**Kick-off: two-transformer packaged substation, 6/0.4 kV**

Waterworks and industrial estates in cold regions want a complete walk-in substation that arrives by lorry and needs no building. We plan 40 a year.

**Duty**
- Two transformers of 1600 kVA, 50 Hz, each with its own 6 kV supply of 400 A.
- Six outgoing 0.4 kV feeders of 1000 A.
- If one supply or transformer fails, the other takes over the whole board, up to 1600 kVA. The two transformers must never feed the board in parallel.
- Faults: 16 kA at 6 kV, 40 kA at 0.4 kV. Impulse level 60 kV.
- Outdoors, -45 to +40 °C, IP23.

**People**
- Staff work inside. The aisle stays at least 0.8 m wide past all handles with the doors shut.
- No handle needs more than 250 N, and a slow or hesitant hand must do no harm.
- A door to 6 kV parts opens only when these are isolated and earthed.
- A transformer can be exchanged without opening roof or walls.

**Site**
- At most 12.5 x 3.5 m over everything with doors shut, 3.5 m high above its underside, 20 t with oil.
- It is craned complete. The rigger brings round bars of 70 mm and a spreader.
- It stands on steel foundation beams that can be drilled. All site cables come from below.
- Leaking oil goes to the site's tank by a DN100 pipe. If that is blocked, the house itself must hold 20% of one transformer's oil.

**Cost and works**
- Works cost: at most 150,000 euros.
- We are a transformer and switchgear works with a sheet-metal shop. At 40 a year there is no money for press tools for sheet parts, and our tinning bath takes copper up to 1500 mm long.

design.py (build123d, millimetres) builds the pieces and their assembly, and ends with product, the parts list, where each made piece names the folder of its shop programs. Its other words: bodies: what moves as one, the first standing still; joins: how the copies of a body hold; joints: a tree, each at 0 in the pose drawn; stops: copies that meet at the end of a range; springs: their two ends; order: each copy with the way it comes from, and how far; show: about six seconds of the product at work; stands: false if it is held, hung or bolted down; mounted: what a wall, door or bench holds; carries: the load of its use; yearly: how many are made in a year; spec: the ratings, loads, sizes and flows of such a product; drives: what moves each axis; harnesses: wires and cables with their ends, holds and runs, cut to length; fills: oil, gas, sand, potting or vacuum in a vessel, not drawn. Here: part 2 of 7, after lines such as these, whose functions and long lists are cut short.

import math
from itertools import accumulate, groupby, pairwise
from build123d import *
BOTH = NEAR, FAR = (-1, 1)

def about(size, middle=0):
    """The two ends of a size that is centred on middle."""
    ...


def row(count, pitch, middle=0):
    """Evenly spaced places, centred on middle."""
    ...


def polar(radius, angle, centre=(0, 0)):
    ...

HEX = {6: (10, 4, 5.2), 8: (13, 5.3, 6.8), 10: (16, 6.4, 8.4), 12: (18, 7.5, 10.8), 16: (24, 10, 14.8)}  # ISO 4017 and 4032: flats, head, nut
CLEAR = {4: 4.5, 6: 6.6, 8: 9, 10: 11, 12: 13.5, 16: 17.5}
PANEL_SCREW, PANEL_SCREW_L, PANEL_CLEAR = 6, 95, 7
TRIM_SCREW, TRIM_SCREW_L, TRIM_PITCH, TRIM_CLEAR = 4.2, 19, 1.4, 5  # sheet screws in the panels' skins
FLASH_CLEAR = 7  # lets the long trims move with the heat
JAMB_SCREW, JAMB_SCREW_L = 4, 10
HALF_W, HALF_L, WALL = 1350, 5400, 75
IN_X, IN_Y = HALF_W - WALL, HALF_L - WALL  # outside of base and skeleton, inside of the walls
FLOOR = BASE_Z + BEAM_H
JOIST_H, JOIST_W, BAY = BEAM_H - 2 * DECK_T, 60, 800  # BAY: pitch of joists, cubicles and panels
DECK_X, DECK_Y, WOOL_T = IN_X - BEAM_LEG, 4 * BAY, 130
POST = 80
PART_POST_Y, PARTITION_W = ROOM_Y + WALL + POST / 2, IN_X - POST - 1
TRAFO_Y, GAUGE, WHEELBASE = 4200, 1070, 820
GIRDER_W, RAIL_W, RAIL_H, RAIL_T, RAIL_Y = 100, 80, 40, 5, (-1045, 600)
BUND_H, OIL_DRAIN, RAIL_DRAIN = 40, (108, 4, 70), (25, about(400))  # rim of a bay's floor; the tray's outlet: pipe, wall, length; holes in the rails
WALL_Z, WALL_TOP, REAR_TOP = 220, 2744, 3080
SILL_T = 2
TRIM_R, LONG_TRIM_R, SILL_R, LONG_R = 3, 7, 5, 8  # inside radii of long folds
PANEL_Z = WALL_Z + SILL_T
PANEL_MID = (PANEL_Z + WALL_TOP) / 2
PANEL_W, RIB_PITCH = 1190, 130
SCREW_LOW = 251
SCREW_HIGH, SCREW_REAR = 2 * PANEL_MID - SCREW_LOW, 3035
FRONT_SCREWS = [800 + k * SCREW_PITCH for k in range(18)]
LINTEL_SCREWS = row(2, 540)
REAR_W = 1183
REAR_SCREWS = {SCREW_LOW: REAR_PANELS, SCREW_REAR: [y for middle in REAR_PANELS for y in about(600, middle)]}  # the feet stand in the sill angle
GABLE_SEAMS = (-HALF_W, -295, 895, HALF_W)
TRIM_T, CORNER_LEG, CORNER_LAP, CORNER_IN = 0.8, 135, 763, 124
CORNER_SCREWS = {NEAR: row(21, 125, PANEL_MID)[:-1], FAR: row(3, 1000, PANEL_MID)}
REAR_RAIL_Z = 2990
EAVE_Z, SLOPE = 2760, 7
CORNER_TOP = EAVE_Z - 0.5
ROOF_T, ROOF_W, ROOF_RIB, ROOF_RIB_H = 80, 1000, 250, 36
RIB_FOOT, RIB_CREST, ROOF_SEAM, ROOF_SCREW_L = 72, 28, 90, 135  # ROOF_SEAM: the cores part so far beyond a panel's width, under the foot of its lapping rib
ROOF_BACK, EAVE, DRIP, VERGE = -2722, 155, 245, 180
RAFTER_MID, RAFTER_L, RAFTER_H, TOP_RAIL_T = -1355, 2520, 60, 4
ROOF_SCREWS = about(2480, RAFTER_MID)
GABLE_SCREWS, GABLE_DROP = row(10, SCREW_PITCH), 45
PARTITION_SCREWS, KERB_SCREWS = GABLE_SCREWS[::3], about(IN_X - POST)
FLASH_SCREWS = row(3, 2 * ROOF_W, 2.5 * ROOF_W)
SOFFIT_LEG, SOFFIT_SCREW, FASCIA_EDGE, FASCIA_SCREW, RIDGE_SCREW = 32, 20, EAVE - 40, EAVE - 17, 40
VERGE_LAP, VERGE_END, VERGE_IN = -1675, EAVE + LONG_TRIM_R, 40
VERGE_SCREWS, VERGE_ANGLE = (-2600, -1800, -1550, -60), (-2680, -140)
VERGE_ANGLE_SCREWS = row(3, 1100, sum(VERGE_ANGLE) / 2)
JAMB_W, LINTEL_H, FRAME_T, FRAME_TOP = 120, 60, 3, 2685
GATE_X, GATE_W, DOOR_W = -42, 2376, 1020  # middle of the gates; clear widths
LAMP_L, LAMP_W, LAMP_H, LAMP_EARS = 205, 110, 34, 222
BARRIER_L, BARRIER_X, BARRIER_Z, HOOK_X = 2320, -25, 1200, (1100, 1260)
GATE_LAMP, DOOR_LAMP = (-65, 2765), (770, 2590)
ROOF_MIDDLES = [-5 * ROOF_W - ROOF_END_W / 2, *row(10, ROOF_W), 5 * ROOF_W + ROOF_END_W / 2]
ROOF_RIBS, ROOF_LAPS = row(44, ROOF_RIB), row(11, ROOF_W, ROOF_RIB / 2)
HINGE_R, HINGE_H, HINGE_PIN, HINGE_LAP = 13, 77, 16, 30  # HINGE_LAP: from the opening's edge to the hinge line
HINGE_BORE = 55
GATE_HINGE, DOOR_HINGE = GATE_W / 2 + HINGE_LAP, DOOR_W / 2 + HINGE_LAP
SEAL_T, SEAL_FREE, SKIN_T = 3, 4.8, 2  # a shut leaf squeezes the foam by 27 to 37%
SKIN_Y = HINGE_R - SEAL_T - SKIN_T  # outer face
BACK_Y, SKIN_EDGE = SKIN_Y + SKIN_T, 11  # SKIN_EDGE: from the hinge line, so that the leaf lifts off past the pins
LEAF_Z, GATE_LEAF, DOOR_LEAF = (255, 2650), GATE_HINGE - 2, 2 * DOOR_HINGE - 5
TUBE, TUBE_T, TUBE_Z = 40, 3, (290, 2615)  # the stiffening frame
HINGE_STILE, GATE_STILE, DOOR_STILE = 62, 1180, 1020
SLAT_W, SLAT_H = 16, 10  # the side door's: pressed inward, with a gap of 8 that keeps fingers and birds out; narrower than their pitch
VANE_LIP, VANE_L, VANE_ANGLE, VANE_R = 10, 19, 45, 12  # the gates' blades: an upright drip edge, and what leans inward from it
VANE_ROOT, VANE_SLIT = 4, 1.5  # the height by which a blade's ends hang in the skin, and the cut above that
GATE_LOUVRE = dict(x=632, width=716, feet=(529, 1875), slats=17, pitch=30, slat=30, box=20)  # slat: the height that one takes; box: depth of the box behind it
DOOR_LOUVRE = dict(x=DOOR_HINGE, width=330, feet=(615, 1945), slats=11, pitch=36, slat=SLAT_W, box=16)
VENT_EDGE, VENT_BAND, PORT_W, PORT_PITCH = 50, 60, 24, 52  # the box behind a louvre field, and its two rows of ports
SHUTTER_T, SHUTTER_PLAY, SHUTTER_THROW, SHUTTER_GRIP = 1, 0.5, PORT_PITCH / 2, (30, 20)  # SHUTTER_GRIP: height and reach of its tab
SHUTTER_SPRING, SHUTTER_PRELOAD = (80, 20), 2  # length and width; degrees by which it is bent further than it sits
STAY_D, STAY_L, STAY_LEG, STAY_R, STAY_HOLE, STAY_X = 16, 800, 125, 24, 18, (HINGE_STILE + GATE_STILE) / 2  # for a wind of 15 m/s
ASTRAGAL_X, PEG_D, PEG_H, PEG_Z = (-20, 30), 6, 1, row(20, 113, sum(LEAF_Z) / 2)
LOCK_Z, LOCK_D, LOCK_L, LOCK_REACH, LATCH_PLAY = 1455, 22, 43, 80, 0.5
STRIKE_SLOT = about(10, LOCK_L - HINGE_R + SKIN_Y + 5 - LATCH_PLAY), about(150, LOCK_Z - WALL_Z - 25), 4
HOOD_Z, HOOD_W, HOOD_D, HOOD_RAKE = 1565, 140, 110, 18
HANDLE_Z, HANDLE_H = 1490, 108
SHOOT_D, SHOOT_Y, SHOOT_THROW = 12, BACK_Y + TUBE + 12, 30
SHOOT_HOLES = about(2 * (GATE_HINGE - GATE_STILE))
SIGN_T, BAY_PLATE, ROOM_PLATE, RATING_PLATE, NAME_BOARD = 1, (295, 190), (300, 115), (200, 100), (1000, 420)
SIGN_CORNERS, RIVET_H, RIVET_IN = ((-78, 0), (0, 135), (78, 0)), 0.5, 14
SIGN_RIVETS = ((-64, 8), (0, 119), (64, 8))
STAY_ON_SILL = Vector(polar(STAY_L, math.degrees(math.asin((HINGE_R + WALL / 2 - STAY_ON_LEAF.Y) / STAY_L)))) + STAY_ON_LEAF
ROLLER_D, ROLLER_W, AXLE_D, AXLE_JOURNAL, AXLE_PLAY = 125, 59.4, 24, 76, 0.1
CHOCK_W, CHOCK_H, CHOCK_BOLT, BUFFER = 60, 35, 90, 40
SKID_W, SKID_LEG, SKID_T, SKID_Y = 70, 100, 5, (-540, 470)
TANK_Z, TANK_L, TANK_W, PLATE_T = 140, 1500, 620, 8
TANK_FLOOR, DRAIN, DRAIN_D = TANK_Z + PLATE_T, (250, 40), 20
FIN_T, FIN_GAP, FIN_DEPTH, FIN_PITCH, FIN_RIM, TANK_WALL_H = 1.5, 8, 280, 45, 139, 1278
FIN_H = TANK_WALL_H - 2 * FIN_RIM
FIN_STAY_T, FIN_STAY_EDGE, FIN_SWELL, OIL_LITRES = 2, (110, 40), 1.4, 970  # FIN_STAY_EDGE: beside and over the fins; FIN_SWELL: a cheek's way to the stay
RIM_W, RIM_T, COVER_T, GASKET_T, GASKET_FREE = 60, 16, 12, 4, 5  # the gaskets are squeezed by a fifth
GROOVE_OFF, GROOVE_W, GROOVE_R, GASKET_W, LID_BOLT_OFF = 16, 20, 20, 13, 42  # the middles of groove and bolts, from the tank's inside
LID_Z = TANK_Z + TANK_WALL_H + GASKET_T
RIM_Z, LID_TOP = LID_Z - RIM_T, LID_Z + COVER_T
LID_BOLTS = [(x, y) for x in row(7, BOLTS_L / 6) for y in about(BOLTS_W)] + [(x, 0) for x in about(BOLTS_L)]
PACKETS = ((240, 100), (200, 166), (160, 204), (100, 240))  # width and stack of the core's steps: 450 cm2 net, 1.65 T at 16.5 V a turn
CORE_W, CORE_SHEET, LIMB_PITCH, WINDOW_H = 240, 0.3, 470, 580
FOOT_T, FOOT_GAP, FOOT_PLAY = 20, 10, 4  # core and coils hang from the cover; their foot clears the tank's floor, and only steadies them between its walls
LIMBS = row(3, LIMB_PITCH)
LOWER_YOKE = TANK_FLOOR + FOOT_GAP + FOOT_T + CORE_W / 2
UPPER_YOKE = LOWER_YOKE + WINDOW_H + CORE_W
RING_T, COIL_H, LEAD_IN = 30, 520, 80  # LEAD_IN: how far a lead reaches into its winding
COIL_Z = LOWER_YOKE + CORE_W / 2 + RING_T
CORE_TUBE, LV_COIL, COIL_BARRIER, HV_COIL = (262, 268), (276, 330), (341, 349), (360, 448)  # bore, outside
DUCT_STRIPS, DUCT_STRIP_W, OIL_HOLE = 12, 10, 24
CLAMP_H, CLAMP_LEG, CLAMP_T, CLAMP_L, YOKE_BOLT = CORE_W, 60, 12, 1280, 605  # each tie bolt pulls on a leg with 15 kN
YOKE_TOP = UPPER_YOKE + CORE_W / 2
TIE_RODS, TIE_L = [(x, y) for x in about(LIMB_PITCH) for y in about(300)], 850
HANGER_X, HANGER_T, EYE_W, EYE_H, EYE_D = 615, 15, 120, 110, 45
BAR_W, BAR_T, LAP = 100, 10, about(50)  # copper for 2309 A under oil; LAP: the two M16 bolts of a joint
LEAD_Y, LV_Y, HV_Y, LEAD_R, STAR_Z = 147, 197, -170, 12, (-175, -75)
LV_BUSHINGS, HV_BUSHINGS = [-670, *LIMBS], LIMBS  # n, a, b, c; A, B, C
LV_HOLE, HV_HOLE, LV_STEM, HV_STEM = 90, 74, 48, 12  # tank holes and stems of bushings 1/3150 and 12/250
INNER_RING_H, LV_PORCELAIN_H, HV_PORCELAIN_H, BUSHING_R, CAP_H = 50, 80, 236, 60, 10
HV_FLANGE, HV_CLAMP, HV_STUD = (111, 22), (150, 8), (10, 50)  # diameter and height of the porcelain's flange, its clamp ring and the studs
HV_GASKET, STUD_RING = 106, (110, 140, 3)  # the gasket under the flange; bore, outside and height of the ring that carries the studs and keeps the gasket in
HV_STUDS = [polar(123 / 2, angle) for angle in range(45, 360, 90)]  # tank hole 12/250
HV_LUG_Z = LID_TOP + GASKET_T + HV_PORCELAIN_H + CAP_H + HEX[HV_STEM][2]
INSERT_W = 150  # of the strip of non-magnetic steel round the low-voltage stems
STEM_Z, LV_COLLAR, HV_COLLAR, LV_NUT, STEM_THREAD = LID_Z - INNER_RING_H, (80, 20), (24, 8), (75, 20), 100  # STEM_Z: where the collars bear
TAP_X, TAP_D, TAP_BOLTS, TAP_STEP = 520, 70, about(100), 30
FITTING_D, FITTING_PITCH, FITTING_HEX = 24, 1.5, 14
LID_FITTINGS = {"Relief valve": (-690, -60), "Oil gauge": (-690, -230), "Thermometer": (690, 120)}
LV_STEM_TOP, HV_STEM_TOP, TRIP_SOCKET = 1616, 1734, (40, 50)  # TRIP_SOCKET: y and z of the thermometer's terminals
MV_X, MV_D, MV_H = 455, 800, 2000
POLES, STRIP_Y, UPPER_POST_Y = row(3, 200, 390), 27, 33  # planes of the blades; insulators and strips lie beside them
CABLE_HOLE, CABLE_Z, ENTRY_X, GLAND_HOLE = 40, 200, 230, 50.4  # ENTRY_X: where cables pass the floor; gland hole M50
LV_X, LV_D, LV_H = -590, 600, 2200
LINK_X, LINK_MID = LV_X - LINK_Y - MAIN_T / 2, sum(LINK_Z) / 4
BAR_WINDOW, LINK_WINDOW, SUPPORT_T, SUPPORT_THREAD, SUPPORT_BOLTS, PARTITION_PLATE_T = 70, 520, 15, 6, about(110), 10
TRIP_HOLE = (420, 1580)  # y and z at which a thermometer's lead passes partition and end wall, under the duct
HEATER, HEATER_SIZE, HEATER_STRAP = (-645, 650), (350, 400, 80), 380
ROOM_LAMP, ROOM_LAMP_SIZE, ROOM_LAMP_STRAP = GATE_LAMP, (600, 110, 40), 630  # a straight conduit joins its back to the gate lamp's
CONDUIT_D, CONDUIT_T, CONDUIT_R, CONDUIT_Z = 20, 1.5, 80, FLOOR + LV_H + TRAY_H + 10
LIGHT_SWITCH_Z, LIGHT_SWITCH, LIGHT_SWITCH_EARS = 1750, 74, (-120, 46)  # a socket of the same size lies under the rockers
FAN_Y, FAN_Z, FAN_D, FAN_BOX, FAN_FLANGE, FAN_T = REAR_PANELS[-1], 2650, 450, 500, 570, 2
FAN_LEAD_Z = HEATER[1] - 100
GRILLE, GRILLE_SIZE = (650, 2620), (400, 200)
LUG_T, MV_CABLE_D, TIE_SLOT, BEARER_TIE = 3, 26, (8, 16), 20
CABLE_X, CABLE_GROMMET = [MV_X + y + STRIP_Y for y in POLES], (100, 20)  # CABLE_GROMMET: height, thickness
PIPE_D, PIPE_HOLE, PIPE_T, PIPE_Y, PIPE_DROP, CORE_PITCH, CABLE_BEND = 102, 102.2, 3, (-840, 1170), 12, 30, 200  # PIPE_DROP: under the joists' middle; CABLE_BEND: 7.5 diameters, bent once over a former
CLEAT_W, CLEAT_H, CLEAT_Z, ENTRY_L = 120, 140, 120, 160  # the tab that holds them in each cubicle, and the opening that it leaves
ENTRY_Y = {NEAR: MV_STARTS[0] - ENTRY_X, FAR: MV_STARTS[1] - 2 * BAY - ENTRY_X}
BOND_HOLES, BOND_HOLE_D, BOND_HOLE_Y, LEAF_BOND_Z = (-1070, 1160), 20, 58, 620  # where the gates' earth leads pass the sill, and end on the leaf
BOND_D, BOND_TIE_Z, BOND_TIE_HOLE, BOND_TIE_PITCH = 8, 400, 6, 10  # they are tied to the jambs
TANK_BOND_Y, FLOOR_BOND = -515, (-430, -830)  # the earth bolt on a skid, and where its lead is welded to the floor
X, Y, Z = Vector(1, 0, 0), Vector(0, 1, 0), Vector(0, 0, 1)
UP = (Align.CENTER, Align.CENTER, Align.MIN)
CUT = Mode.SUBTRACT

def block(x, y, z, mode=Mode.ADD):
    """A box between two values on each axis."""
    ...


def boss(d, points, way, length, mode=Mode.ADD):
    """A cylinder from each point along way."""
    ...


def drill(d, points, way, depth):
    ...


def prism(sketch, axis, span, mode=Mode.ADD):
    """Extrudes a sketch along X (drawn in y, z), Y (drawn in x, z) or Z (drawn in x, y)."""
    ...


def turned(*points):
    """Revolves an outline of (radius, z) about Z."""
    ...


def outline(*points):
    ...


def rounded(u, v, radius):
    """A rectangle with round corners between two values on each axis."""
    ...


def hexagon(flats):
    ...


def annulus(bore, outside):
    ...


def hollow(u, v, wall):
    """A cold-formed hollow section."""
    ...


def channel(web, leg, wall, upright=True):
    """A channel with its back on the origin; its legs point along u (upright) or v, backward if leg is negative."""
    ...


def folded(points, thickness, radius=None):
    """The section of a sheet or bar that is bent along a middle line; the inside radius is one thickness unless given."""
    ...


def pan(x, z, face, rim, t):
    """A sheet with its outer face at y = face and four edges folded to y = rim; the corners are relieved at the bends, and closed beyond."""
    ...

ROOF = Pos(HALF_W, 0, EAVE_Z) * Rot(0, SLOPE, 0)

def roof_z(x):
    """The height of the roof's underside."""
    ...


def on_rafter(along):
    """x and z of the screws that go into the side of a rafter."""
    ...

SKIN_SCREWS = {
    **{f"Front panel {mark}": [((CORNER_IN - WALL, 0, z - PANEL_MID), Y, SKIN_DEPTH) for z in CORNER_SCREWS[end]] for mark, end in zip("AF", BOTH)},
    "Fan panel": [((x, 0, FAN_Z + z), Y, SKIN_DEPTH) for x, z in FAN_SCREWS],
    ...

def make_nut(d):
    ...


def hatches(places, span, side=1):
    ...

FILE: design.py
def make_floor_wool(hatch=0, groove=False, entry=False):
    """hatch: the side on which the site's cables pass; groove: over the cable pipe; entry: where its cables rise."""
    with BuildPart() as slab:
        block(about(2 * DECK_X - 10), about(BAY - JOIST_W), (-JOIST_H / 2, WOOL_T - JOIST_H / 2))
        if hatch:
            hatches([0], about(JOIST_H), hatch)
        if groove:
            block(about(CLEAT_W, CABLE_X[1]), about(BAY), (-JOIST_H, PIPE_D / 2 - PIPE_DROP + 1), CUT)
        if entry:
            block(about(CLEAT_W, CABLE_X[1]), about(2 * CABLE_BEND, ENTRY_Y[FAR] % BAY - BAY / 2), about(JOIST_H), CUT)
    return slab.part


def make_rail():
    with BuildPart() as rail:
        prism(channel(RAIL_W, RAIL_H, RAIL_T, upright=False), Y, RAIL_Y)
        drill(CLEAR[12], [(-RAIL_W / 2, -WHEELBASE / 2 - CHOCK_BOLT, RAIL_T + CHOCK_H / 2)], X, RAIL_W)
        drill(RAIL_DRAIN[0], [(0, y, 0) for y in RAIL_DRAIN[1]], Z, RAIL_T)
    return rail.part


def make_wheel_stop():  # about the point where the roller stands; its ramp of 45 degrees touches the roller
    with BuildPart() as stop:
        toe, heel = ROLLER_D / 2 * math.tan(math.radians(22.5)), CHOCK_BOLT + 25
        prism(outline((toe, 0), (heel, 0), (heel, CHOCK_H), (toe + CHOCK_H, CHOCK_H)), X, about(CHOCK_W))
        drill(12, [(-CHOCK_W / 2, CHOCK_BOLT, CHOCK_H / 2)], X, CHOCK_W)
    return stop.part


def make_buffer_bar():  # lies across both rails, and ends the transformer's way in
    with BuildPart() as bar:
        block(about(GAUGE + RAIL_W + 20), (0, BUFFER), (0, BUFFER))
    return bar.part


# ---------------------------------------------------------------- Skeleton and door frames


def make_post(top):
    with BuildPart() as post:
        prism(hollow(about(POST), about(POST), 4), Z, (0, top - FLOOR))
    return post.part


def make_door_post():  # one takes the light switch, the other the door's earth lead
    with BuildPart() as post:
        add(make_post(FRAME_TOP))
        drill(JAMB_SCREW, [(-POST / 2, 0, LIGHT_SWITCH_Z + z - FLOOR) for z in LIGHT_SWITCH_EARS], X, POST / 2)
        drill(6, [(0, POST / 2, LEAF_BOND_Z - FLOOR)], -Y, POST / 2)
    return post.part


def make_top_rail(side, end, bottom, screws):
    """A folded channel from the middle of the house to one end; its upper leg lies under the roof."""
    with BuildPart() as rail:
        t = TOP_RAIL_T
        web, tip, under = side * (IN_X - t / 2), side * (IN_X - POST), t / 2 / math.cos(math.radians(SLOPE))
        prism(folded([(tip, bottom + t / 2), (web, bottom + t / 2), (web, roof_z(web) - under), (tip, roof_z(tip) - under)], t, LONG_R), Y, (0, end * IN_Y))
        drill(PANEL_SCREW, [(side * IN_X, end * y, z) for y, z in screws if y > 0], X * -side, t)
        slanted = Plane(ROOF)
        drill(PANEL_SCREW, [slanted.from_local_coords((ROOF_SCREWS[side > 0], y, 1)) for y in (*ROOF_LAPS, end * ROOF_MIDDLES[-1]) if end * y > 0], -slanted.z_dir, t + 2)
    return rail.part


def make_front_top_rail(end):
    return make_top_rail(1, end, FRAME_TOP, [(y, SCREW_HIGH) for y in FRONT_SCREWS + LINTEL_SCREWS])


def make_rear_top_rail(end):
    return make_top_rail(-1, end, REAR_RAIL_Z, [(y, SCREW_REAR) for y in REAR_SCREWS[SCREW_REAR]])


def make_rafter():
    with BuildPart() as rafter:
        prism(hollow(about(POST), (-TOP_RAIL_T - RAFTER_H, -TOP_RAIL_T), 3), X, about(RAFTER_L))
        drill(PANEL_SCREW, [(x, -POST / 2, -GABLE_DROP) for x in GABLE_SCREWS], Y, 3)
        drill(10, [(x - RAFTER_MID, IN_Y - POST / 2 - ROOF_MIDDLES[-1], -TOP_RAIL_T) for x in ROOF_SCREWS], -Z, 3)
    return rafter.part


def make_kerb():  # holds the partition's foot and keeps oil out of the switchroom
    with BuildPart() as kerb:
        prism(hollow(about(POST), (0, 60), 3), X, about(2 * (IN_X - POST)))
        drill(PANEL_SCREW, [(x, -POST / 2, 30) for x in KERB_SCREWS], Y, 3)
    return kerb.part


def make_jamb(opening=1, screws=(), strike=False):
    """Its outer face lies on y = 0. opening: the side on which that lies; screws: x and z of those that hold the corner trim."""
    with BuildPart() as jamb:
        prism(hollow(about(JAMB_W), (0, WALL), FRAME_T), Z, (0, FRAME_TOP - WALL_Z))
        if screws:
            drill(JAMB_SCREW, [(x, 0, z) for x, z in screws], Y, FRAME_T)
        if strike:  # takes the lock's tongue
            prism(rounded(*STRIKE_SLOT), X, (0, opening * JAMB_W / 2), CUT)
        else:  # a bridge for the earth lead's tie, whichever way up it stands
            bridges = [(opening * JAMB_W / 2, y, z) for y in about(BOND_TIE_PITCH, BOND_HOLE_Y) for z in (BOND_TIE_Z - WALL_Z, FRAME_TOP - BOND_TIE_Z)]
            drill(BOND_TIE_HOLE, bridges, X * -opening, FRAME_T)
    return jamb.part


def make_corner_jamb(end):
    return make_jamb(end, [(end * (GATE_X + (GATE_W + JAMB_W) / 2 - HALF_W + CORNER_IN), z - WALL_Z) for z in CORNER_SCREWS[end]])


def make_lintel(width, bolts=()):
    """Sill or head of a door frame, with holes for the shoot bolts in the face toward the opening."""
    with BuildPart() as lintel:
        prism(hollow((0, WALL), (-LINTEL_H, 0), FRAME_T), X, about(width))
        if bolts:
            drill(SHOOT_D + 2, [(x, SHOOT_Y - HINGE_R + 1 - LATCH_PLAY, 0) for x in bolts], -Z, FRAME_T)
    return lintel.part


def make_gate_sill():
    with BuildPart() as sill:
        add(make_lintel(GATE_W, SHOOT_HOLES))
        drill(BOND_HOLE_D, [(x, BOND_HOLE_Y, 0) for x in BOND_HOLES], -Z, LINTEL_H)
        drill(STAY_HOLE, [(side * round(GATE_HINGE - STAY_ON_SILL.X), WALL / 2, 0) for side in BOTH], -Z, FRAME_T)
    return sill.part


def make_door_seal(width):
    with BuildPart() as seal:
        for lap, mode in ((18, Mode.ADD), (4, CUT)):
            block(about(width + 2 * lap), (-SEAL_FREE, 0), (FLOOR - lap, FRAME_TOP - LINTEL_H + lap), mode)
    return seal.part


# ---------------------------------------------------------------- Walls, roof and trims


def sandwich(*points, ribs=True):
    """A wall panel of that outline in x and z, from y = 0 to its thickness, lightly ribbed, its upright edges broken."""
    prism(outline(*points), Y, (0, WALL))
    (x0, x1), span = ((min(p[k] for p in points), max(p[k] for p in points)) for k in (0, 1))
    with BuildSketch() as grooves:
        with Locations(*[(x, y) for x in (x0, x1) for y in (0, WALL)]):
            RegularPolygon(2.5, 4)
        if ribs:
            with Locations(*[(x, y) for x in row(round((x1 - x0) / RIB_PITCH), RIB_PITCH, (x0 + x1) / 2) for y in (0, WALL)]):
                Polygon((-7, 0), (0, -0.8), (7, 0), (0, 0.8), align=None)
    prism(grooves.sketch, Z, span, CUT)


def screw_holes(screws):
    for (way, depth), like in groupby(screws, lambda screw: screw[1:]):
        drill(TRIM_SCREW, [mouth for mouth, *_ in like], way, depth)


def make_front_panel(k, screws=(), lamp=False):
    """The k-th panel from the corner, about its middle height; turned over, it suits the other end."""
    with BuildPart() as panel:
        x0, half = k * PANEL_W - IN_Y, WALL_TOP - PANEL_MID
        width = min(PANEL_W, -DOOR_W / 2 - JAMB_W - x0)
        sandwich((0, -half), (width, -half), (width, half), (0, half))
        drill(PANEL_CLEAR, [(-y - x0, 0, z - PANEL_MID) for y in FRONT_SCREWS if 0 < -y - x0 < width for z in (SCREW_LOW, SCREW_HIGH)], Y, WALL)
        screw_holes(screws)
        if lamp:  # its cable
            drill(CONDUIT_D, [(-DOOR_LAMP[0] - x0, 0, PANEL_MID - DOOR_LAMP[1])], Y, WALL)
    return panel.part


def make_lintel_panel():
    with BuildPart() as panel:
        x0, x1 = about(DOOR_W + 2 * JAMB_W)
        sandwich((x0, 0), (x1, 0), (x1, WALL_TOP - FRAME_TOP), (x0, WALL_TOP - FRAME_TOP))
        drill(PANEL_CLEAR, [(x, 0, SCREW_HIGH - FRAME_TOP) for x in LINTEL_SCREWS], Y, WALL)
    return panel.part


def make_rear_panel(fan=False):
    with BuildPart() as panel:
        x0, x1 = about(REAR_W)
        sandwich((x0, PANEL_Z), (x1, PANEL_Z), (x1, REAR_TOP), (x0, REAR_TOP))
        drill(PANEL_CLEAR, [(x, 0, z) for z, places in REAR_SCREWS.items() for x in places if x0 < x < x1], Y, WALL)
        if fan:
            block(about(FAN_BOX + 4), (0, WALL), about(FAN_BOX + 4, FAN_Z), CUT)
            screw_holes(SKIN_SCREWS["Fan panel"])
    return panel.part


def make_gable_panel(k, screws=()):
    """Over the gate; the last one runs down beside it, under the corner trim."""
    with BuildPart() as panel:
        x0, x1 = GABLE_SEAMS[k:k + 2]
        jamb = GATE_X + GATE_W / 2 + JAMB_W
        foot = [(jamb, FRAME_TOP), (jamb, PANEL_Z), (x1, PANEL_Z)] if x1 > jamb else [(x1, FRAME_TOP)]
        sandwich((x0, FRAME_TOP), *foot, (x1, roof_z(x1) - 1), (x0, roof_z(x0) - 1), ribs=False)
        drill(PANEL_CLEAR, [(x, 0, z) for x, z in on_rafter(GABLE_SCREWS) if x0 < x < x1], Y, WALL)
        screw_holes(screws)
        if x0 < GATE_LAMP[0] < x1:  # the lamp's conduit
            drill(CONDUIT_D + 0.2, [(GATE_LAMP[0], 0, GATE_LAMP[1])], Y, WALL)
    return panel.part


def make_partition_panel(side, fittings):
    with BuildPart() as panel:
        edge = side * PARTITION_W
        sandwich((0, FLOOR), (edge, FLOOR), (edge, roof_z(edge) - 1), (0, roof_z(0) - 1))
        screws = on_rafter(PARTITION_SCREWS) + [(x, FLOOR + 30) for x in KERB_SCREWS]
        drill(PANEL_CLEAR, [(x, 0, z) for x, z in screws if x * side > 0], Y, WALL)
        screw_holes(fittings)
        if side < 0:  # the link bars, the lamps' conduit, the fan's lead and the trip lead pass here
            block(about(BAR_WINDOW, LINK_X), (0, WALL), about(LINK_WINDOW, FLOOR + LINK_MID), CUT)
            drill(CONDUIT_D + 0.2, [(ROOM_LAMP[0], 0, ROOM_LAMP[1]), (HEATER[0], 0, FAN_LEAD_Z), (LV_X - TRIP_HOLE[0], 0, FLOOR + TRIP_HOLE[1])], Y, WALL)
        else:  # and the 6 kV cables and the switchroom's air here
            block(about(GRILLE_SIZE[0], GRILLE[0]), (0, WALL), about(GRILLE_SIZE[1], GRILLE[1]), CUT)
            drill(CABLE_HOLE, [(MV_X + y + STRIP_Y, 0, FLOOR + CABLE_Z) for y in POLES], Y, WALL)
    return panel.part


def make_sill_angle(length):
    """Carries the wall panels."""
    with BuildPart() as angle:
        out = -WALL - SILL_R - SILL_T / 2
        prism(folded([(0, SILL_T / 2), (out, SILL_T / 2), (out, 15)], SILL_T, SILL_R), X, about(length))
    return angle.part


def roof_rib(y, under=0, foot=ROOF_T):
    """A rib's section, as it lies under so many skins."""
    wide, narrow, top = RIB_FOOT / 2 - under, (RIB_CREST - under) / 2, ROOF_T + ROOF_RIB_H - under * TRIM_T
    return outline((y - wide, foot), (y + wide, foot), (y + narrow, top), (y - narrow, top))


def make_roof_panel(width, screws, end=0):
    """A sandwich panel whose upper skin and ribs run on past the core at the eave. At its far edge the skin goes on as a hollow rib,
    which laps the next panel's first rib on a butyl tape, so that seam and screws lie on a crest."""
    with BuildPart() as panel:
        middle = end * ROOF_MIDDLES[-1] if end else ROOF_W / 2
        span = [edge + ROOF_SEAM * (side != end) for side, edge in zip(BOTH, about(width))]
        block((ROOF_BACK, EAVE), span, (0, ROOF_T))
        chamfer(panel.edges().filter_by(Axis.X).group_by(Axis.Z)[0], 2.5)
        block((EAVE, DRIP), span, (ROOF_T - TRIM_T, ROOF_T))
        ribs = [y - middle for y in ROOF_RIBS if span[0] < y - middle < span[1] + RIB_FOOT]
        laps = [y for y in ribs if y + middle in ROOF_LAPS]
        for y in ribs:
            lapped = y in laps and y < 0
            prism(roof_rib(y, lapped), X, (ROOF_BACK, DRIP))
            if y > span[1]:
                prism(roof_rib(y, 1), X, (ROOF_BACK, DRIP), CUT)
            else:
                prism(roof_rib(y, lapped + 1, ROOF_T - TRIM_T), X, (EAVE, DRIP), CUT)
        drill(PANEL_CLEAR, [(x, y, 0) for x in ROOF_SCREWS for y in laps + [0] * abs(end)], Z, ROOF_T + ROOF_RIB_H)
        screw_holes(screws)
    return panel.part


def make_eave_fascia(end):
    """Closes the core at the eave; its upper leg is the drip under the roof's skin."""
    with BuildPart() as fascia:
        h, web, top = TRIM_T / 2, EAVE + LONG_TRIM_R + TRIM_T / 2, ROOF_T - 1.5 * TRIM_T
        prism(folded([(FASCIA_EDGE, -h), (web, -h), (web, top), (DRIP - 8, top)], TRIM_T, LONG_TRIM_R), Y, (0, end * (HALF_L + VERGE)))
        drill(FLASH_CLEAR, [(FASCIA_SCREW, end * y, 0) for y in FLASH_SCREWS], -Z, TRIM_T)
    return fascia.part


def make_ridge_flashing(end):
    with BuildPart() as flashing:
        x, top = ROOF_BACK - TRIM_T / 2, ROOF_T + ROOF_RIB_H + TRIM_T
        prism(folded([(x, -35), (x, top + LONG_TRIM_R), (x + 105, top)], TRIM_T, LONG_TRIM_R), Y, (0, end * (HALF_L + VERGE - 80)))
        block(about(40, x), (end * HALF_L, end * (HALF_L + VERGE)), (-40, 3), CUT)
        drill(FLASH_CLEAR, [(ROOF_BACK, end * y, RIDGE_SCREW) for y in FLASH_SCREWS], -X, TRIM_T)
    return flashing.part


def make_verge_fascia(span, end):
    """A channel over the roof's edge at the gable; y = 0 is that edge."""
    with BuildPart() as fascia:
        radius = TRIM_R if end == NEAR else LONG_TRIM_R
        h, web = TRIM_T / 2, end * (radius + 1)
        prism(folded([(-end * 75, -h), (web, -h), (web, ROOF_T + h), (-end * 75, ROOF_T + h)], TRIM_T, radius), X, span)
        if span[1] > EAVE:  # notched for the eave's fascia
            block((FASCIA_EDGE, span[1] + 1), (-end * 76, 0), (-1, 1), CUT)
        drill(FLASH_CLEAR, [(x, -end * VERGE_IN, 0) for x in VERGE_SCREWS if span[0] < x < span[1]], -Z, TRIM_T)
    return fascia.part


def make_eave_angle(end):
    """Covers the joint of wall and soffit."""
    with BuildPart() as angle:
        h = TRIM_T / 2
        corner = (h / math.tan(math.radians(90 - SLOPE) / 2), -h)
        prism(folded([(SOFFIT_LEG, -h), corner, polar(SOFFIT_LEG, SLOPE - 90, corner)], TRIM_T, LONG_TRIM_R), Y, (0, end * (HALF_L - CORNER_LEG)))
        drill(FLASH_CLEAR, [(SOFFIT_SCREW, end * y, 0) for y in FLASH_SCREWS], -Z, TRIM_T)
    return angle.part


def make_verge_angle():
    with BuildPart() as angle:
        h, middle = TRIM_T / 2, sum(VERGE_ANGLE) / 2
        prism(folded([(-SOFFIT_LEG, -h), (-h, -h), (-h, -SOFFIT_LEG)], TRIM_T, TRIM_R), X, [x - middle for x in VERGE_ANGLE])
        drill(FLASH_CLEAR, [(x - middle, -SOFFIT_SCREW, 0) for x in VERGE_ANGLE_SCREWS], -Z, TRIM_T)
    return angle.part


def make_corner_trim(span, end):
    """About the house's corner; its top is cut to the roof's slope."""
    with BuildPart() as trim:
        z0, z1 = span
        h, rise = TRIM_T / 2, CORNER_LEG * math.tan(math.radians(SLOPE)) * (z1 == CORNER_TOP)
        prism(folded([(-CORNER_LEG, end * h), (h, end * h), (h, -end * CORNER_LEG)], TRIM_T, TRIM_R), Z, (z0, z1 + rise))
        if rise:
            prism(outline((-CORNER_LEG, z1 + rise), (-TRIM_R - 1, z1), (2, z1), (2, z1 + rise)), Y, about(3 * CORNER_LEG), CUT)
        heights = [z for z in CORNER_SCREWS[end] if z0 < z < z1]
        drill(TRIM_CLEAR, [(-CORNER_IN, 0, z) for z in heights], Y * end, TRIM_T)
        drill(FLASH_CLEAR, [(0, -end * CORNER_IN, z) for z in heights], X, TRIM_T)
    return trim.part


def make_lamp_base():
    with BuildPart() as base:
        with BuildSketch():
            SlotOverall(LAMP_L - 10, LAMP_W - 10)
        extrude(amount=LAMP_H)
        with BuildSketch(Plane.XY.offset(LAMP_H)):  # the ring that holds the glass
            SlotOverall(LAMP_L, LAMP_W)
        extrude(amount=-12)
        with BuildSketch():
            SlotOverall(LAMP_EARS + 16, 18)
        extrude(amount=3)
        drill(TRIM_CLEAR, [(x, 0, 0) for x in about(LAMP_EARS)], Z, 3)
    return base.part


def make_lamp_glass():
    with BuildPart() as glass:
        with BuildSketch(Plane.XY.offset(LAMP_H)):
            SlotOverall(LAMP_L - 12, LAMP_W - 12)
        extrude(amount=62)
        fillet(glass.edges().group_by(Axis.Z)[-1], 44)
    return glass.part


def make_barrier_hook():
    with BuildPart() as hook:
        prism(folded([(2, 90), (2, -2), (54, -2), (54, 50)], 4), X, about(HOOK_X[1] - HOOK_X[0]))
    return hook.part


def make_barrier():
    with BuildPart() as bar:
        block(about(BARRIER_L), (8, 48), (0, 70))
        fillet(bar.edges().filter_by(Axis.X), 3)
    return bar.part


# ---------------------------------------------------------------- Door leaves


def slat(width):
    """A pressed slat's room: it leans inward from its lower edge to the cut, and its ends fall at 45 degrees."""
    with BuildPart() as room:
        prism(outline((0, 0), (SLAT_H, SLAT_W), (0, SLAT_W)), X, about(width))
        prism(outline((-width / 2, 0), (width / 2, 0), (width / 2 - SLAT_W, SLAT_W), (SLAT_W - width / 2, SLAT_W)), Z, (0, SLAT_W), Mode.INTERSECT)
    return room.part


def slat_feet(louvre):
    return [z + k * louvre["pitch"] for z in louvre["feet"] for k in range(louvre["slats"])]


def make_door_skin():
    with BuildPart() as skin:
        block((SKIN_EDGE, DOOR_LEAF), (SKIN_Y, BACK_Y), LEAF_Z)
        room = slat(DOOR_LOUVRE["width"])
        for y, mode in ((BACK_Y, Mode.ADD), (SKIN_Y, CUT)):
            with Locations(*[(DOOR_LOUVRE["x"], y, z) for z in slat_feet(DOOR_LOUVRE)]):
                add(room, mode=mode)
        drill(LOCK_D, [(DOOR_STILE, SKIN_Y, LOCK_Z)], Y, SKIN_T)
    return skin.part


def vane():
    """A gate's louvre blade, about the middle of the skin and its own lower edge."""
    with BuildPart() as blade:
        knee = (0, VANE_LIP)
        prism(folded([(0, 0), knee, polar(VANE_L, 90 - VANE_ANGLE, knee)], SKIN_T, VANE_R), X, about(GATE_LOUVRE["width"] - 2 * VANE_SLIT))
    return blade.part


def make_gate_skin(hand):
    """Each field is slit into square-ended blades, which are bent inward and fill it. hand: 1 for the active leaf, which takes the lock."""
    with BuildPart() as skin:
        block((hand * SKIN_EDGE, hand * GATE_LEAF), (SKIN_Y, BACK_Y), LEAF_Z)
        blade = vane()
        with Locations(*[(hand * GATE_LOUVRE["x"], SKIN_Y + SKIN_T / 2, z) for z in slat_feet(GATE_LOUVRE)]):
            block(about(GATE_LOUVRE["width"]), about(SKIN_T), (VANE_ROOT, GATE_LOUVRE["pitch"]), CUT)
            add(blade)
        if hand > 0:
            drill(LOCK_D, [(GATE_STILE, SKIN_Y, LOCK_Z)], Y, SKIN_T)
    return skin.part


def field_height(louvre):
    return (louvre["slats"] - 1) * louvre["pitch"] + louvre["slat"]


def vent_ports(louvre):
    high = (field_height(louvre) - VENT_BAND) / 2
    with BuildSketch() as ports:
        with GridLocations(PORT_PITCH, high + VENT_BAND, louvre["width"] // PORT_PITCH, 2):
            RectangleRounded(PORT_W, high, 4)
    prism(ports.sketch, Y, (0, louvre["box"]), CUT)


def make_vent_box(louvre):  # about the field's middle
    with BuildPart() as box:
        pan(about(louvre["width"] + 2 * VENT_EDGE), about(field_height(louvre) + 2 * VENT_EDGE), louvre["box"], 0, SKIN_T)
        vent_ports(louvre)
        block((-1.5 * SHUTTER_T, SHUTTER_THROW + SHUTTER_T / 2), (0, louvre["box"]), about(SHUTTER_GRIP[0] + 4), CUT)
    return box.part


def make_shutter(louvre):
    """Slid aside by its tab, it covers the box's ports for the winter. Two tongues spring against the skin, press it on the box and keep it where it is set."""
    with BuildPart() as shutter:
        t, (long, wide), (high, reach) = SHUTTER_T, SHUTTER_SPRING, SHUTTER_GRIP
        y, end = louvre["box"] - SKIN_T - t / 2, louvre["width"] / 2 + VENT_EDGE - 2 * SKIN_T
        z = field_height(louvre) / 2 + VENT_EDGE - SKIN_T - SHUTTER_PLAY - t / 2
        prism(folded([(3, -z), (y, -z), (y, z), (3, z)], t), X, (-end, end - SHUTTER_THROW))
        vent_ports(louvre)
        for way, middle in zip(BOTH, about(field_height(louvre) + wide + 8)):
            block((-way * 4, way * (long + t)), (0, louvre["box"]), about(wide + 4, middle), CUT)
            prism(folded([(way * (long + t), y), (way * long, y), (0, t / 2)], t), Z, about(wide, middle))
        block((-3 * t, reach + 2), (0, louvre["box"]), about(high + 4), CUT)
        prism(folded([(-3 * t, y), (0, y), (0, y + reach)], t), Z, about(high))
        fillet(shutter.edges().filter_by(Axis.X).group_by(Axis.Y)[-1], 6)
    return shutter.part


def make_gate_stay():
    """Kept in the leaf's middle rail. Against the wind, one leg is dropped through the lower rail, and the other into the sill."""
    with BuildPart() as stay:
        first, last = about(STAY_L)
        with BuildLine() as way:
            FilletPolyline((first, 0, 0), (first, 0, STAY_LEG), (last, 0, STAY_LEG), (last, 0, 0), radius=STAY_R)
        with BuildSketch(Plane((first, 0, 0))) as rod:
            Circle(STAY_D / 2)
        sweep(rod.sketch, way.line)
    return stay.part


def make_vent_mesh(louvre):
    with BuildPart() as mesh:
        count, pitch, depth = louvre["slats"], louvre["pitch"], louvre["box"]
        x, z = about(louvre["width"] + 50), (-15, count * pitch + 15)
        block(x, (0, depth), z)
        block((x[0] + 1, x[1] - 1), (0, depth - 1), (z[0] + 1, z[1] - 1), CUT)
        with Locations(*[(0, depth, k * pitch + 2) for k in range(count)]):
            Box(louvre["width"], 4, 11, mode=CUT)
    return mesh.part


def make_stile(lock=False):
    with BuildPart() as stile:
        prism(hollow(about(TUBE), (0, TUBE), TUBE_T), Z, TUBE_Z)
        if lock:
            drill(LOCK_D, [(0, 0, LOCK_Z)], Y, TUBE)
        else:
            drill(6, [(0, TUBE, LEAF_BOND_Z)], -Y, TUBE / 2)
    return stile.part


def make_leaf_rail(stile, stay=False):
    with BuildPart() as rail:
        prism(hollow((0, TUBE), about(TUBE), TUBE_T), X, about(stile - HINGE_STILE - TUBE))
        if stay:
            drill(STAY_HOLE, [(x, TUBE / 2, TUBE / 2) for x in about(STAY_L)], -Z, TUBE_T)
            drill(STAY_HOLE, [(0, TUBE / 2, TUBE / 2)], -Z, TUBE)
    return rail.part


def make_hinge_pin():
    with BuildPart() as pin:
        r = HINGE_PIN / 2 - 0.15
        turned((0, -HINGE_H), (HINGE_R - 2, -HINGE_H), (HINGE_R, 2 - HINGE_H), (HINGE_R, -1), (HINGE_R - 1, 0), (r, 0), (r, 48), (r - 2, 50), (0, 50))
    return pin.part


def make_hinge_barrel():
    with BuildPart() as barrel:
        r = HINGE_R - 0.5
        turned((0, 0), (r - 1, 0), (r, 1), (r, HINGE_H - 2), (r - 2, HINGE_H), (0, HINGE_H))
        drill(HINGE_PIN, [(0, 0, 0)], Z, HINGE_BORE)
    return barrel.part


def make_hinge_plate():
    with BuildPart() as plate:
        block(about(46), (-SKIN_Y, 0), (1, HINGE_H))
    return plate.part


def make_astragal():
    """Covers the gap between the leaves and holds the passive one shut."""
    with BuildPart() as strip:
        block(ASTRAGAL_X, (-SKIN_T, 0), LEAF_Z)
        for y, mode in ((-SKIN_T, Mode.ADD), (0, CUT)):
            boss(PEG_D, [(sum(ASTRAGAL_X) / 2, y, z) for z in PEG_Z], -Y, PEG_H, mode)
    return strip.part

def make_lock_hood():
    """A ring of square tube that keeps snow off the padlock; it is deeper at the top."""
    with BuildPart() as hood:
        low, top = about(HOOD_W, HOOD_Z)
        prism(hollow(about(HOOD_W), (low, top), 3), Y, (-HOOD_D, 0))
        prism(outline((-HOOD_D, low), (HOOD_RAKE - HOOD_D, low), (-HOOD_D, top)), X, about(HOOD_W), CUT)
    return hood.part


def make_hasp():
    with BuildPart() as hasp:
        prism(folded([(-24, -2), (0, -2), (0, -45)], 4), Z, about(44))
        fillet(hasp.edges().filter_by(Axis.X).group_by(Axis.Y)[0], 12)
        drill(14, [(-2, -27, 0)], X, 4)
    return hasp.part


def make_door_handle():
    with BuildPart() as handle:
        prism(folded([(0, 0), (0, -40), (36, -40)], 3, 4), Z, about(HANDLE_H))
        fillet(handle.edges().filter_by(Axis.Y).group_by(Axis.X)[-1], 10)
    return handle.part


def make_lock_case():
    """Its bezel lies on y = 0."""
    with BuildPart() as case:
        boss(LOCK_D + 6, [(0, 0, 0)], -Y, 4)
        boss(LOCK_D, [(0, 0, 0)], Y, LOCK_L)
        drill(14, [(0, -4, 0)], Y, LOCK_L + 4)
    return case.part


def make_lock_plug():
    with BuildPart() as plug:
        boss(13.9, [(0, -3, 0)], Y, LOCK_L + 3)
        prism(rounded((-11, LOCK_REACH), about(22), 8), Y, (LOCK_L, LOCK_L + 4))  # the tongue
        prism(rounded(about(40), (LOCK_L + 3, LOCK_L + 24), 6), Z, about(6))  # a wing opens it from inside, without a key
        block(about(2.5), (-3, 8), about(9), CUT)
    return plug.part


def make_shoot_case():
    with BuildPart() as case:
        block(about(30), (-12, 10), (0, 160))
        drill(SHOOT_D + 0.4, [(0, 0, 0)], Z, 160)
        block(about(8.4), (0, 10), (96, 104 + SHOOT_THROW), CUT)
    return case.part


def make_shoot_bolt():  # drawn back
    with BuildPart() as bolt:
        boss(SHOOT_D, [(0, 0, 0)], Z, 190)
        boss(8, [(0, 0, 100 + SHOOT_THROW)], Y, 40)
    return bolt.part


def rivet_heads(points):
    for y, mode in ((-SIGN_T, Mode.ADD), (0, CUT)):
        boss(PEG_D, [(x, y, z) for x, z in points], -Y, RIVET_H, mode)


def make_warning_sign():
    with BuildPart() as sign:
        prism(outline(*SIGN_CORNERS), Y, (-SIGN_T, 0))
        rivet_heads(SIGN_RIVETS)
    return sign.part


def plate_rivets(height):
    return [(0, z) for z in about(height - 2 * RIVET_IN)]


def make_riveted_plate(width, height):
    with BuildPart() as plate:
        block(about(width), (-SIGN_T, 0), about(height))
        rivet_heads(plate_rivets(height))
    return plate.part


def make_plate(width, height):
    with BuildPart() as plate:
        prism(rounded(about(width), about(height), 4), Y, (-SIGN_T, 0))
    return plate.part


# ---------------------------------------------------------------- Transformer


def make_tank_bottom():
    with BuildPart() as bottom:
        block(about(TANK_L), about(TANK_W), (0, PLATE_T))
    return bottom.part


def make_tank_wall(length, count, drain=False):
    """Corrugated: the hollow fins cool the oil, and flex as it swells."""
    with BuildPart() as wall:
        block((0, length), (0, FIN_T), (0, TANK_WALL_H))
        with Locations(*[(x, 0, TANK_WALL_H / 2) for x in row(count, FIN_PITCH, length / 2)]):
            outward = (Align.CENTER, Align.MIN, Align.CENTER)
            Box(FIN_GAP + 2 * FIN_T, FIN_DEPTH + FIN_T, FIN_H, align=outward)
            Box(FIN_GAP, FIN_DEPTH, FIN_H - 2 * FIN_T, align=outward, mode=CUT)
        if drain:
            drill(DRAIN_D, [(length / 2 - DRAIN[0], 0, DRAIN[1])], Y, FIN_T)
    return wall.part


def make_fin_stay(count):
    """Pushed half way over a wall's fins, it halves the span of each cheek that swells against it."""
    with BuildPart() as stay:
        slot, (beside, over) = FIN_GAP + 2 * (FIN_T + FIN_SWELL), FIN_STAY_EDGE
        with BuildSketch() as face:
            RectangleRounded(round((count - 1) * FIN_PITCH + slot + 2 * beside), FIN_H + 2 * over, 15)
            with Locations((0, -1)), GridLocations(FIN_PITCH, 0, count, 1):
                Rectangle(FIN_GAP + 2 * FIN_T, FIN_H + 2, mode=CUT)  # it locates each fin at its stiff ends
                Rectangle(slot, FIN_H - 2 * over, mode=CUT)
        prism(face.sketch, Y, about(FIN_STAY_T))
    return stay.part


def gasket_way(width):
    """A band along the middle of the rim's groove."""
    with BuildSketch() as band:
        for half, mode in ((width / 2, Mode.ADD), (-width / 2, CUT)):
            RectangleRounded(TANK_L + 2 * (GROOVE_OFF + half), TANK_W + 2 * (GROOVE_OFF + half), GROOVE_R + half, mode=mode)
    return band.sketch


def tank_flange(thickness):
    prism(rounded(about(TANK_L + 2 * RIM_W), about(TANK_W + 2 * RIM_W), 15), Z, (0, thickness))


def make_tank_rim():
    """The cover is drawn down on its face, so the groove's depth sets the gasket's squeeze."""
    with BuildPart() as rim:
        tank_flange(RIM_T)
        block(about(TANK_L + 2 * FIN_T), about(TANK_W + 2 * FIN_T), (0, RIM_T), CUT)
        prism(gasket_way(GROOVE_W), Z, (RIM_T - GASKET_T, RIM_T), CUT)
        drill(12, [(x, y, 0) for x, y in LID_BOLTS], Z, RIM_T)
    return rim.part


def make_tank_gasket():
    with BuildPart() as gasket:
        prism(gasket_way(GASKET_W), Z, about(GASKET_FREE, GASKET_T / 2))
    return gasket.part


def insert_outline():
    return rounded((LV_BUSHINGS[0] - INSERT_W / 2, LV_BUSHINGS[-1] + INSERT_W / 2), about(INSERT_W, LV_Y), 30)


def make_tank_cover():
    with BuildPart() as cover:
        tank_flange(COVER_T)
        prism(insert_outline(), Z, (0, COVER_T), CUT)
        for d, points in ((CLEAR[12], LID_BOLTS), (HV_HOLE, [(x, HV_Y) for x in HV_BUSHINGS]),
                          (TAP_D + 2, [(TAP_X, 0)]), (CLEAR[8], [(TAP_X, y) for y in TAP_BOLTS]), (FITTING_D, LID_FITTINGS.values())):
            drill(d, [(x, y, 0) for x, y in points], Z, COVER_T)
        with GridLocations(2 * HANGER_X, 0, 2, 1):
            Box(HANGER_T + 1, EYE_W + 1, COVER_T, align=UP, mode=CUT)
    return cover.part


def make_cover_insert():
    """Seal-welded into the cover, it leaves no ring of magnetic steel round a stem."""
    with BuildPart() as insert:
        prism(insert_outline(), Z, (0, COVER_T))
        drill(LV_HOLE, [(x, LV_Y, 0) for x in LV_BUSHINGS], Z, COVER_T)  # tank hole 1/3150
    return insert.part


def make_skid():
    with BuildPart() as skid:
        prism(channel(SKID_W, -SKID_LEG, SKID_T, upright=False), Y, SKID_Y)
        drill(AXLE_D, [(-SKID_W / 2, y, ROLLER_D / 2 - TANK_Z) for y in about(WHEELBASE)], X, SKID_W)
        drill(12, [(0, TANK_BOND_Y, 0)], -Z, SKID_T)
    return skid.part


def make_roller():
    with BuildPart() as roller:
        Cylinder(ROLLER_D / 2, ROLLER_W)
        chamfer(roller.edges().filter_by(GeomType.CIRCLE), 3)
        Hole(AXLE_D / 2)
    return roller.part


def make_roller_axle():
    with BuildPart() as axle:
        Cylinder((AXLE_D - AXLE_PLAY) / 2, GAUGE + AXLE_JOURNAL)
        chamfer(axle.edges().filter_by(GeomType.CIRCLE), 1)
        Cylinder(AXLE_D / 2, GAUGE - AXLE_JOURNAL)
    return axle.part


def make_core_yoke():
    with BuildPart() as yoke:
        for width, stack in PACKETS:
            h = width / 2
            prism(outline((-LIMB_PITCH - h, -h), (LIMB_PITCH + h, -h), (LIMB_PITCH - h, h), (h, h), (0, 0), (-h, h), (h - LIMB_PITCH, h)), Y, about(stack))
    return yoke.part


def make_core_limb(middle):
    with BuildPart() as limb:
        high = UPPER_YOKE - LOWER_YOKE
        for width, stack in PACKETS:
            h = width / 2
            ends = [(0, 0), (h, h), (h, high - h), (0, high)] if middle else [(h, -h), (h, high + h)]
            prism(outline((-h, h), *ends, (-h, high - h)), Y, about(stack))
    return limb.part


def make_core_foot():
    with BuildPart() as foot:
        block(about(CLAMP_L), about(TANK_W - 2 * FOOT_PLAY), (0, FOOT_T))
    return foot.part


def make_yoke_clamp(lower=False):
    """Each of a pair is tapped for the bolt that passes the other. The tie bolts pass the upper clamps, and screw into the lower ones."""
    with BuildPart() as clamp:
        prism(channel(CLAMP_H, CLAMP_LEG, CLAMP_T), X, about(CLAMP_L))
        for d, side in zip((16, CLEAR[16]), BOTH):
            drill(d, [(side * YOKE_BOLT, 0, 0)], Y, CLAMP_T)
        ties = [(x, y - CORE_W / 2, CLAMP_H / 2) for x, y in TIE_RODS if y > 0]
        drill(16 if lower else CLEAR[16], ties, -Z, CLAMP_T if lower else CLAMP_H)
    return clamp.part


def make_hanger():
    """Stands on the yoke clamps and is seal-welded through the cover; its eye lifts the core and coils, or the whole transformer."""
    with BuildPart() as hanger:
        high, top = LID_Z - YOKE_TOP, LID_TOP + EYE_H - YOKE_TOP
        prism(outline((-170, 0), (170, 0), (170, 20), (100, high), (-100, high), (-170, 20)), X, about(HANGER_T))
        block(about(HANGER_T), about(EYE_W), (high, top))
        fillet(hanger.edges().filter_by(Axis.X).group_by(Axis.Z)[-1], 50)
        drill(EYE_D, [(-HANGER_T / 2, 0, top - EYE_H / 2)], X, HANGER_T)
    return hanger.part


def make_lv_winding():
    with BuildPart() as winding:
        prism(annulus(*LV_COIL), Z, (0, COIL_H))
        for z in (0, COIL_H - LEAD_IN):
            block(about(BAR_W), about(BAR_T, LEAD_Y), (z, z + LEAD_IN), CUT)
    return winding.part


def make_hv_winding():
    with BuildPart() as winding:
        prism(annulus(*HV_COIL), Z, (0, COIL_H))
    return winding.part


def make_coil_tube(tube, ducts):
    """A wound tube; the strips that are wound in with it keep the oil ducts open between two diameters."""
    with BuildPart() as former:
        with BuildSketch():
            with PolarLocations(sum(ducts) / 4, DUCT_STRIPS, 180 / DUCT_STRIPS):
                Rectangle(ducts[1] - ducts[0], DUCT_STRIP_W)
            add(annulus(ducts[0] + 0.4, ducts[1] - 0.4), mode=Mode.INTERSECT)
            add(annulus(*tube))
        extrude(amount=COIL_H)
    return former.part


def make_core_tube():
    return make_coil_tube(CORE_TUBE, (CORE_TUBE[0], LV_COIL[0]))


def make_coil_barrier():
    return make_coil_tube(COIL_BARRIER, (LV_COIL[1], HV_COIL[0]))


def make_pressure_plate():
    """The yoke clamps press the three coils between two of these."""
    with BuildPart() as plate:
        with BuildSketch():
            SlotCenterToCenter(2 * LIMB_PITCH, LIMB_PITCH)
            add(rounded(about(3 * LIMB_PITCH), (-LIMB_PITCH / 2, 30), 30))  # the high-voltage leads are taped to this edge
            with GridLocations(LIMB_PITCH, 0, 3, 1):
                Circle(CORE_TUBE[0] / 2, mode=CUT)
                Rectangle(BAR_W + 10, LIMB_PITCH, align=(Align.CENTER, Align.MIN), mode=CUT)  # for the lead
        extrude(amount=RING_T)
        drill(OIL_HOLE, [(*polar(sum(COIL_BARRIER) / 4, angle, (x, 0)), 0) for x in LIMBS for angle in row(DUCT_STRIPS - 1, 360 / DUCT_STRIPS, 270)], Z, RING_T)  # oil enters the ducts
        drill(OIL_HOLE, [(x, y, 0) for x, y in TIE_RODS], Z, RING_T)
    return plate.part


def lead_section(way, y, end):
    """Leaves the low-voltage winding and steps out past the yoke clamp."""
    knee = way * (LEAD_R + BAR_T / 2)
    return folded([(LEAD_Y, -way * LEAD_IN), (LEAD_Y, knee), (y, knee), (y, end)], BAR_T, LEAD_R)


def make_lv_lead():
    with BuildPart() as lead:
        prism(lead_section(1, LV_Y, STEM_Z - LV_COLLAR[1] - COIL_Z - COIL_H), X, about(BAR_W))
    return lead.part


def make_star_bar():
    with BuildPart() as bar:
        for x in LIMBS:
            prism(lead_section(-1, LV_Y + BAR_T, STAR_Z[1]), X, about(BAR_W, x))
        block((LV_BUSHINGS[0] - LV_COLLAR[0] / 2, LIMB_PITCH + BAR_W / 2), about(BAR_T, LV_Y + BAR_T), STAR_Z)
    return bar.part


def make_neutral_lead():
    with BuildPart() as lead:
        block(about(LV_COLLAR[0]), about(BAR_T), (STAR_Z[0], STEM_Z - LV_COLLAR[1] - COIL_Z))
    return lead.part


def shed_flank(neck, sheds):
    return [p for z in sheds for p in ((neck, z - 4), (68, z - 10), (70, z - 2), (neck, z + 16))]


def make_lv_stem():  # bushing 1/3150
    """The bushing's lower half: the stem, and the inner ring whose spigot centres it in the cover."""
    with BuildPart() as stem:
        (collar, high), r, spigot, top = LV_COLLAR, LV_STEM / 2, LV_HOLE / 2 - 1, LV_STEM_TOP - STEM_Z
        ring = [(BUSHING_R - 8, 0), (BUSHING_R, 8), (BUSHING_R, INNER_RING_H), (spigot, INNER_RING_H), (spigot, INNER_RING_H + COVER_T - 2), (r, INNER_RING_H + COVER_T - 2)]
        turned((0, -high), (collar / 2, -high), (collar / 2, 0), *ring, (r, top - 2), (r - 2, top), (0, top))
    return stem.part


def make_lv_porcelain():
    """Its upper half: gasket, porcelain, the cap over the stem's seal, and the brass nut that draws the bushing tight."""
    with BuildPart() as porcelain:
        bore, neck, top = LV_STEM / 2 + 1, 48, GASKET_T + LV_PORCELAIN_H
        turned((bore, 0), (BUSHING_R - 2, 0), (BUSHING_R - 2, GASKET_T), (BUSHING_R, GASKET_T), (BUSHING_R, 20), (neck, 30), *shed_flank(neck, [58]),
               (neck, top), (neck - 4, top), (neck - 4, top + CAP_H), (bore, top + CAP_H))
        prism(hexagon(LV_NUT[0]), Z, (top + CAP_H, top + CAP_H + LV_NUT[1]))
        drill(LV_STEM, [(0, 0, top + CAP_H)], Z, LV_NUT[1])
    return porcelain.part


def make_hv_bushing():  # bushing 12/250
    """One porcelain reaches through the cover, whose top is z = 0, into the oil. A ring on four studs clamps its flange on the gasket;
    a cap seals the stem, and the lug lies between two brass nuts."""
    with BuildPart() as bushing:
        (flange, thick), (ring, high), (collar, low) = HV_FLANGE, HV_CLAMP, HV_COLLAR
        tail, foot, neck, top, seat = HV_HOLE / 2 - 2, STEM_Z - LID_TOP, 36, GASKET_T + HV_PORCELAIN_H, GASKET_T + thick
        turned((0, foot - low), (collar / 2, foot - low), (collar / 2, foot), (tail - 6, foot), (tail, foot + 6), (tail, 0),
               (HV_GASKET / 2, 0), (HV_GASKET / 2, GASKET_T), (flange / 2, GASKET_T), (flange / 2, seat),
               (ring / 2, seat), (ring / 2, seat + high), (neck + 8, seat + high), (neck, seat + 2 * high), *shed_flank(neck, row(3, 58, 142)),
               (neck, top), (neck - 6, top), (neck - 10, top + CAP_H), (0, top + CAP_H))
        boss(HV_STEM, [(0, 0, 0)], Z, HV_STEM_TOP - LID_TOP)
        for z in (top + CAP_H, HV_LUG_Z - LID_TOP + LUG_T):
            prism(hexagon(HEX[HV_STEM][0]), Z, (z, z + HEX[HV_STEM][2]))
        drill(CLEAR[HV_STUD[0]], [(x, y, seat) for x, y in HV_STUDS], Z, high)
        nut = make_nut(HV_STUD[0])
        with Locations(*[(x, y, seat + high) for x, y in HV_STUDS]):
            add(nut)
    return bushing.part
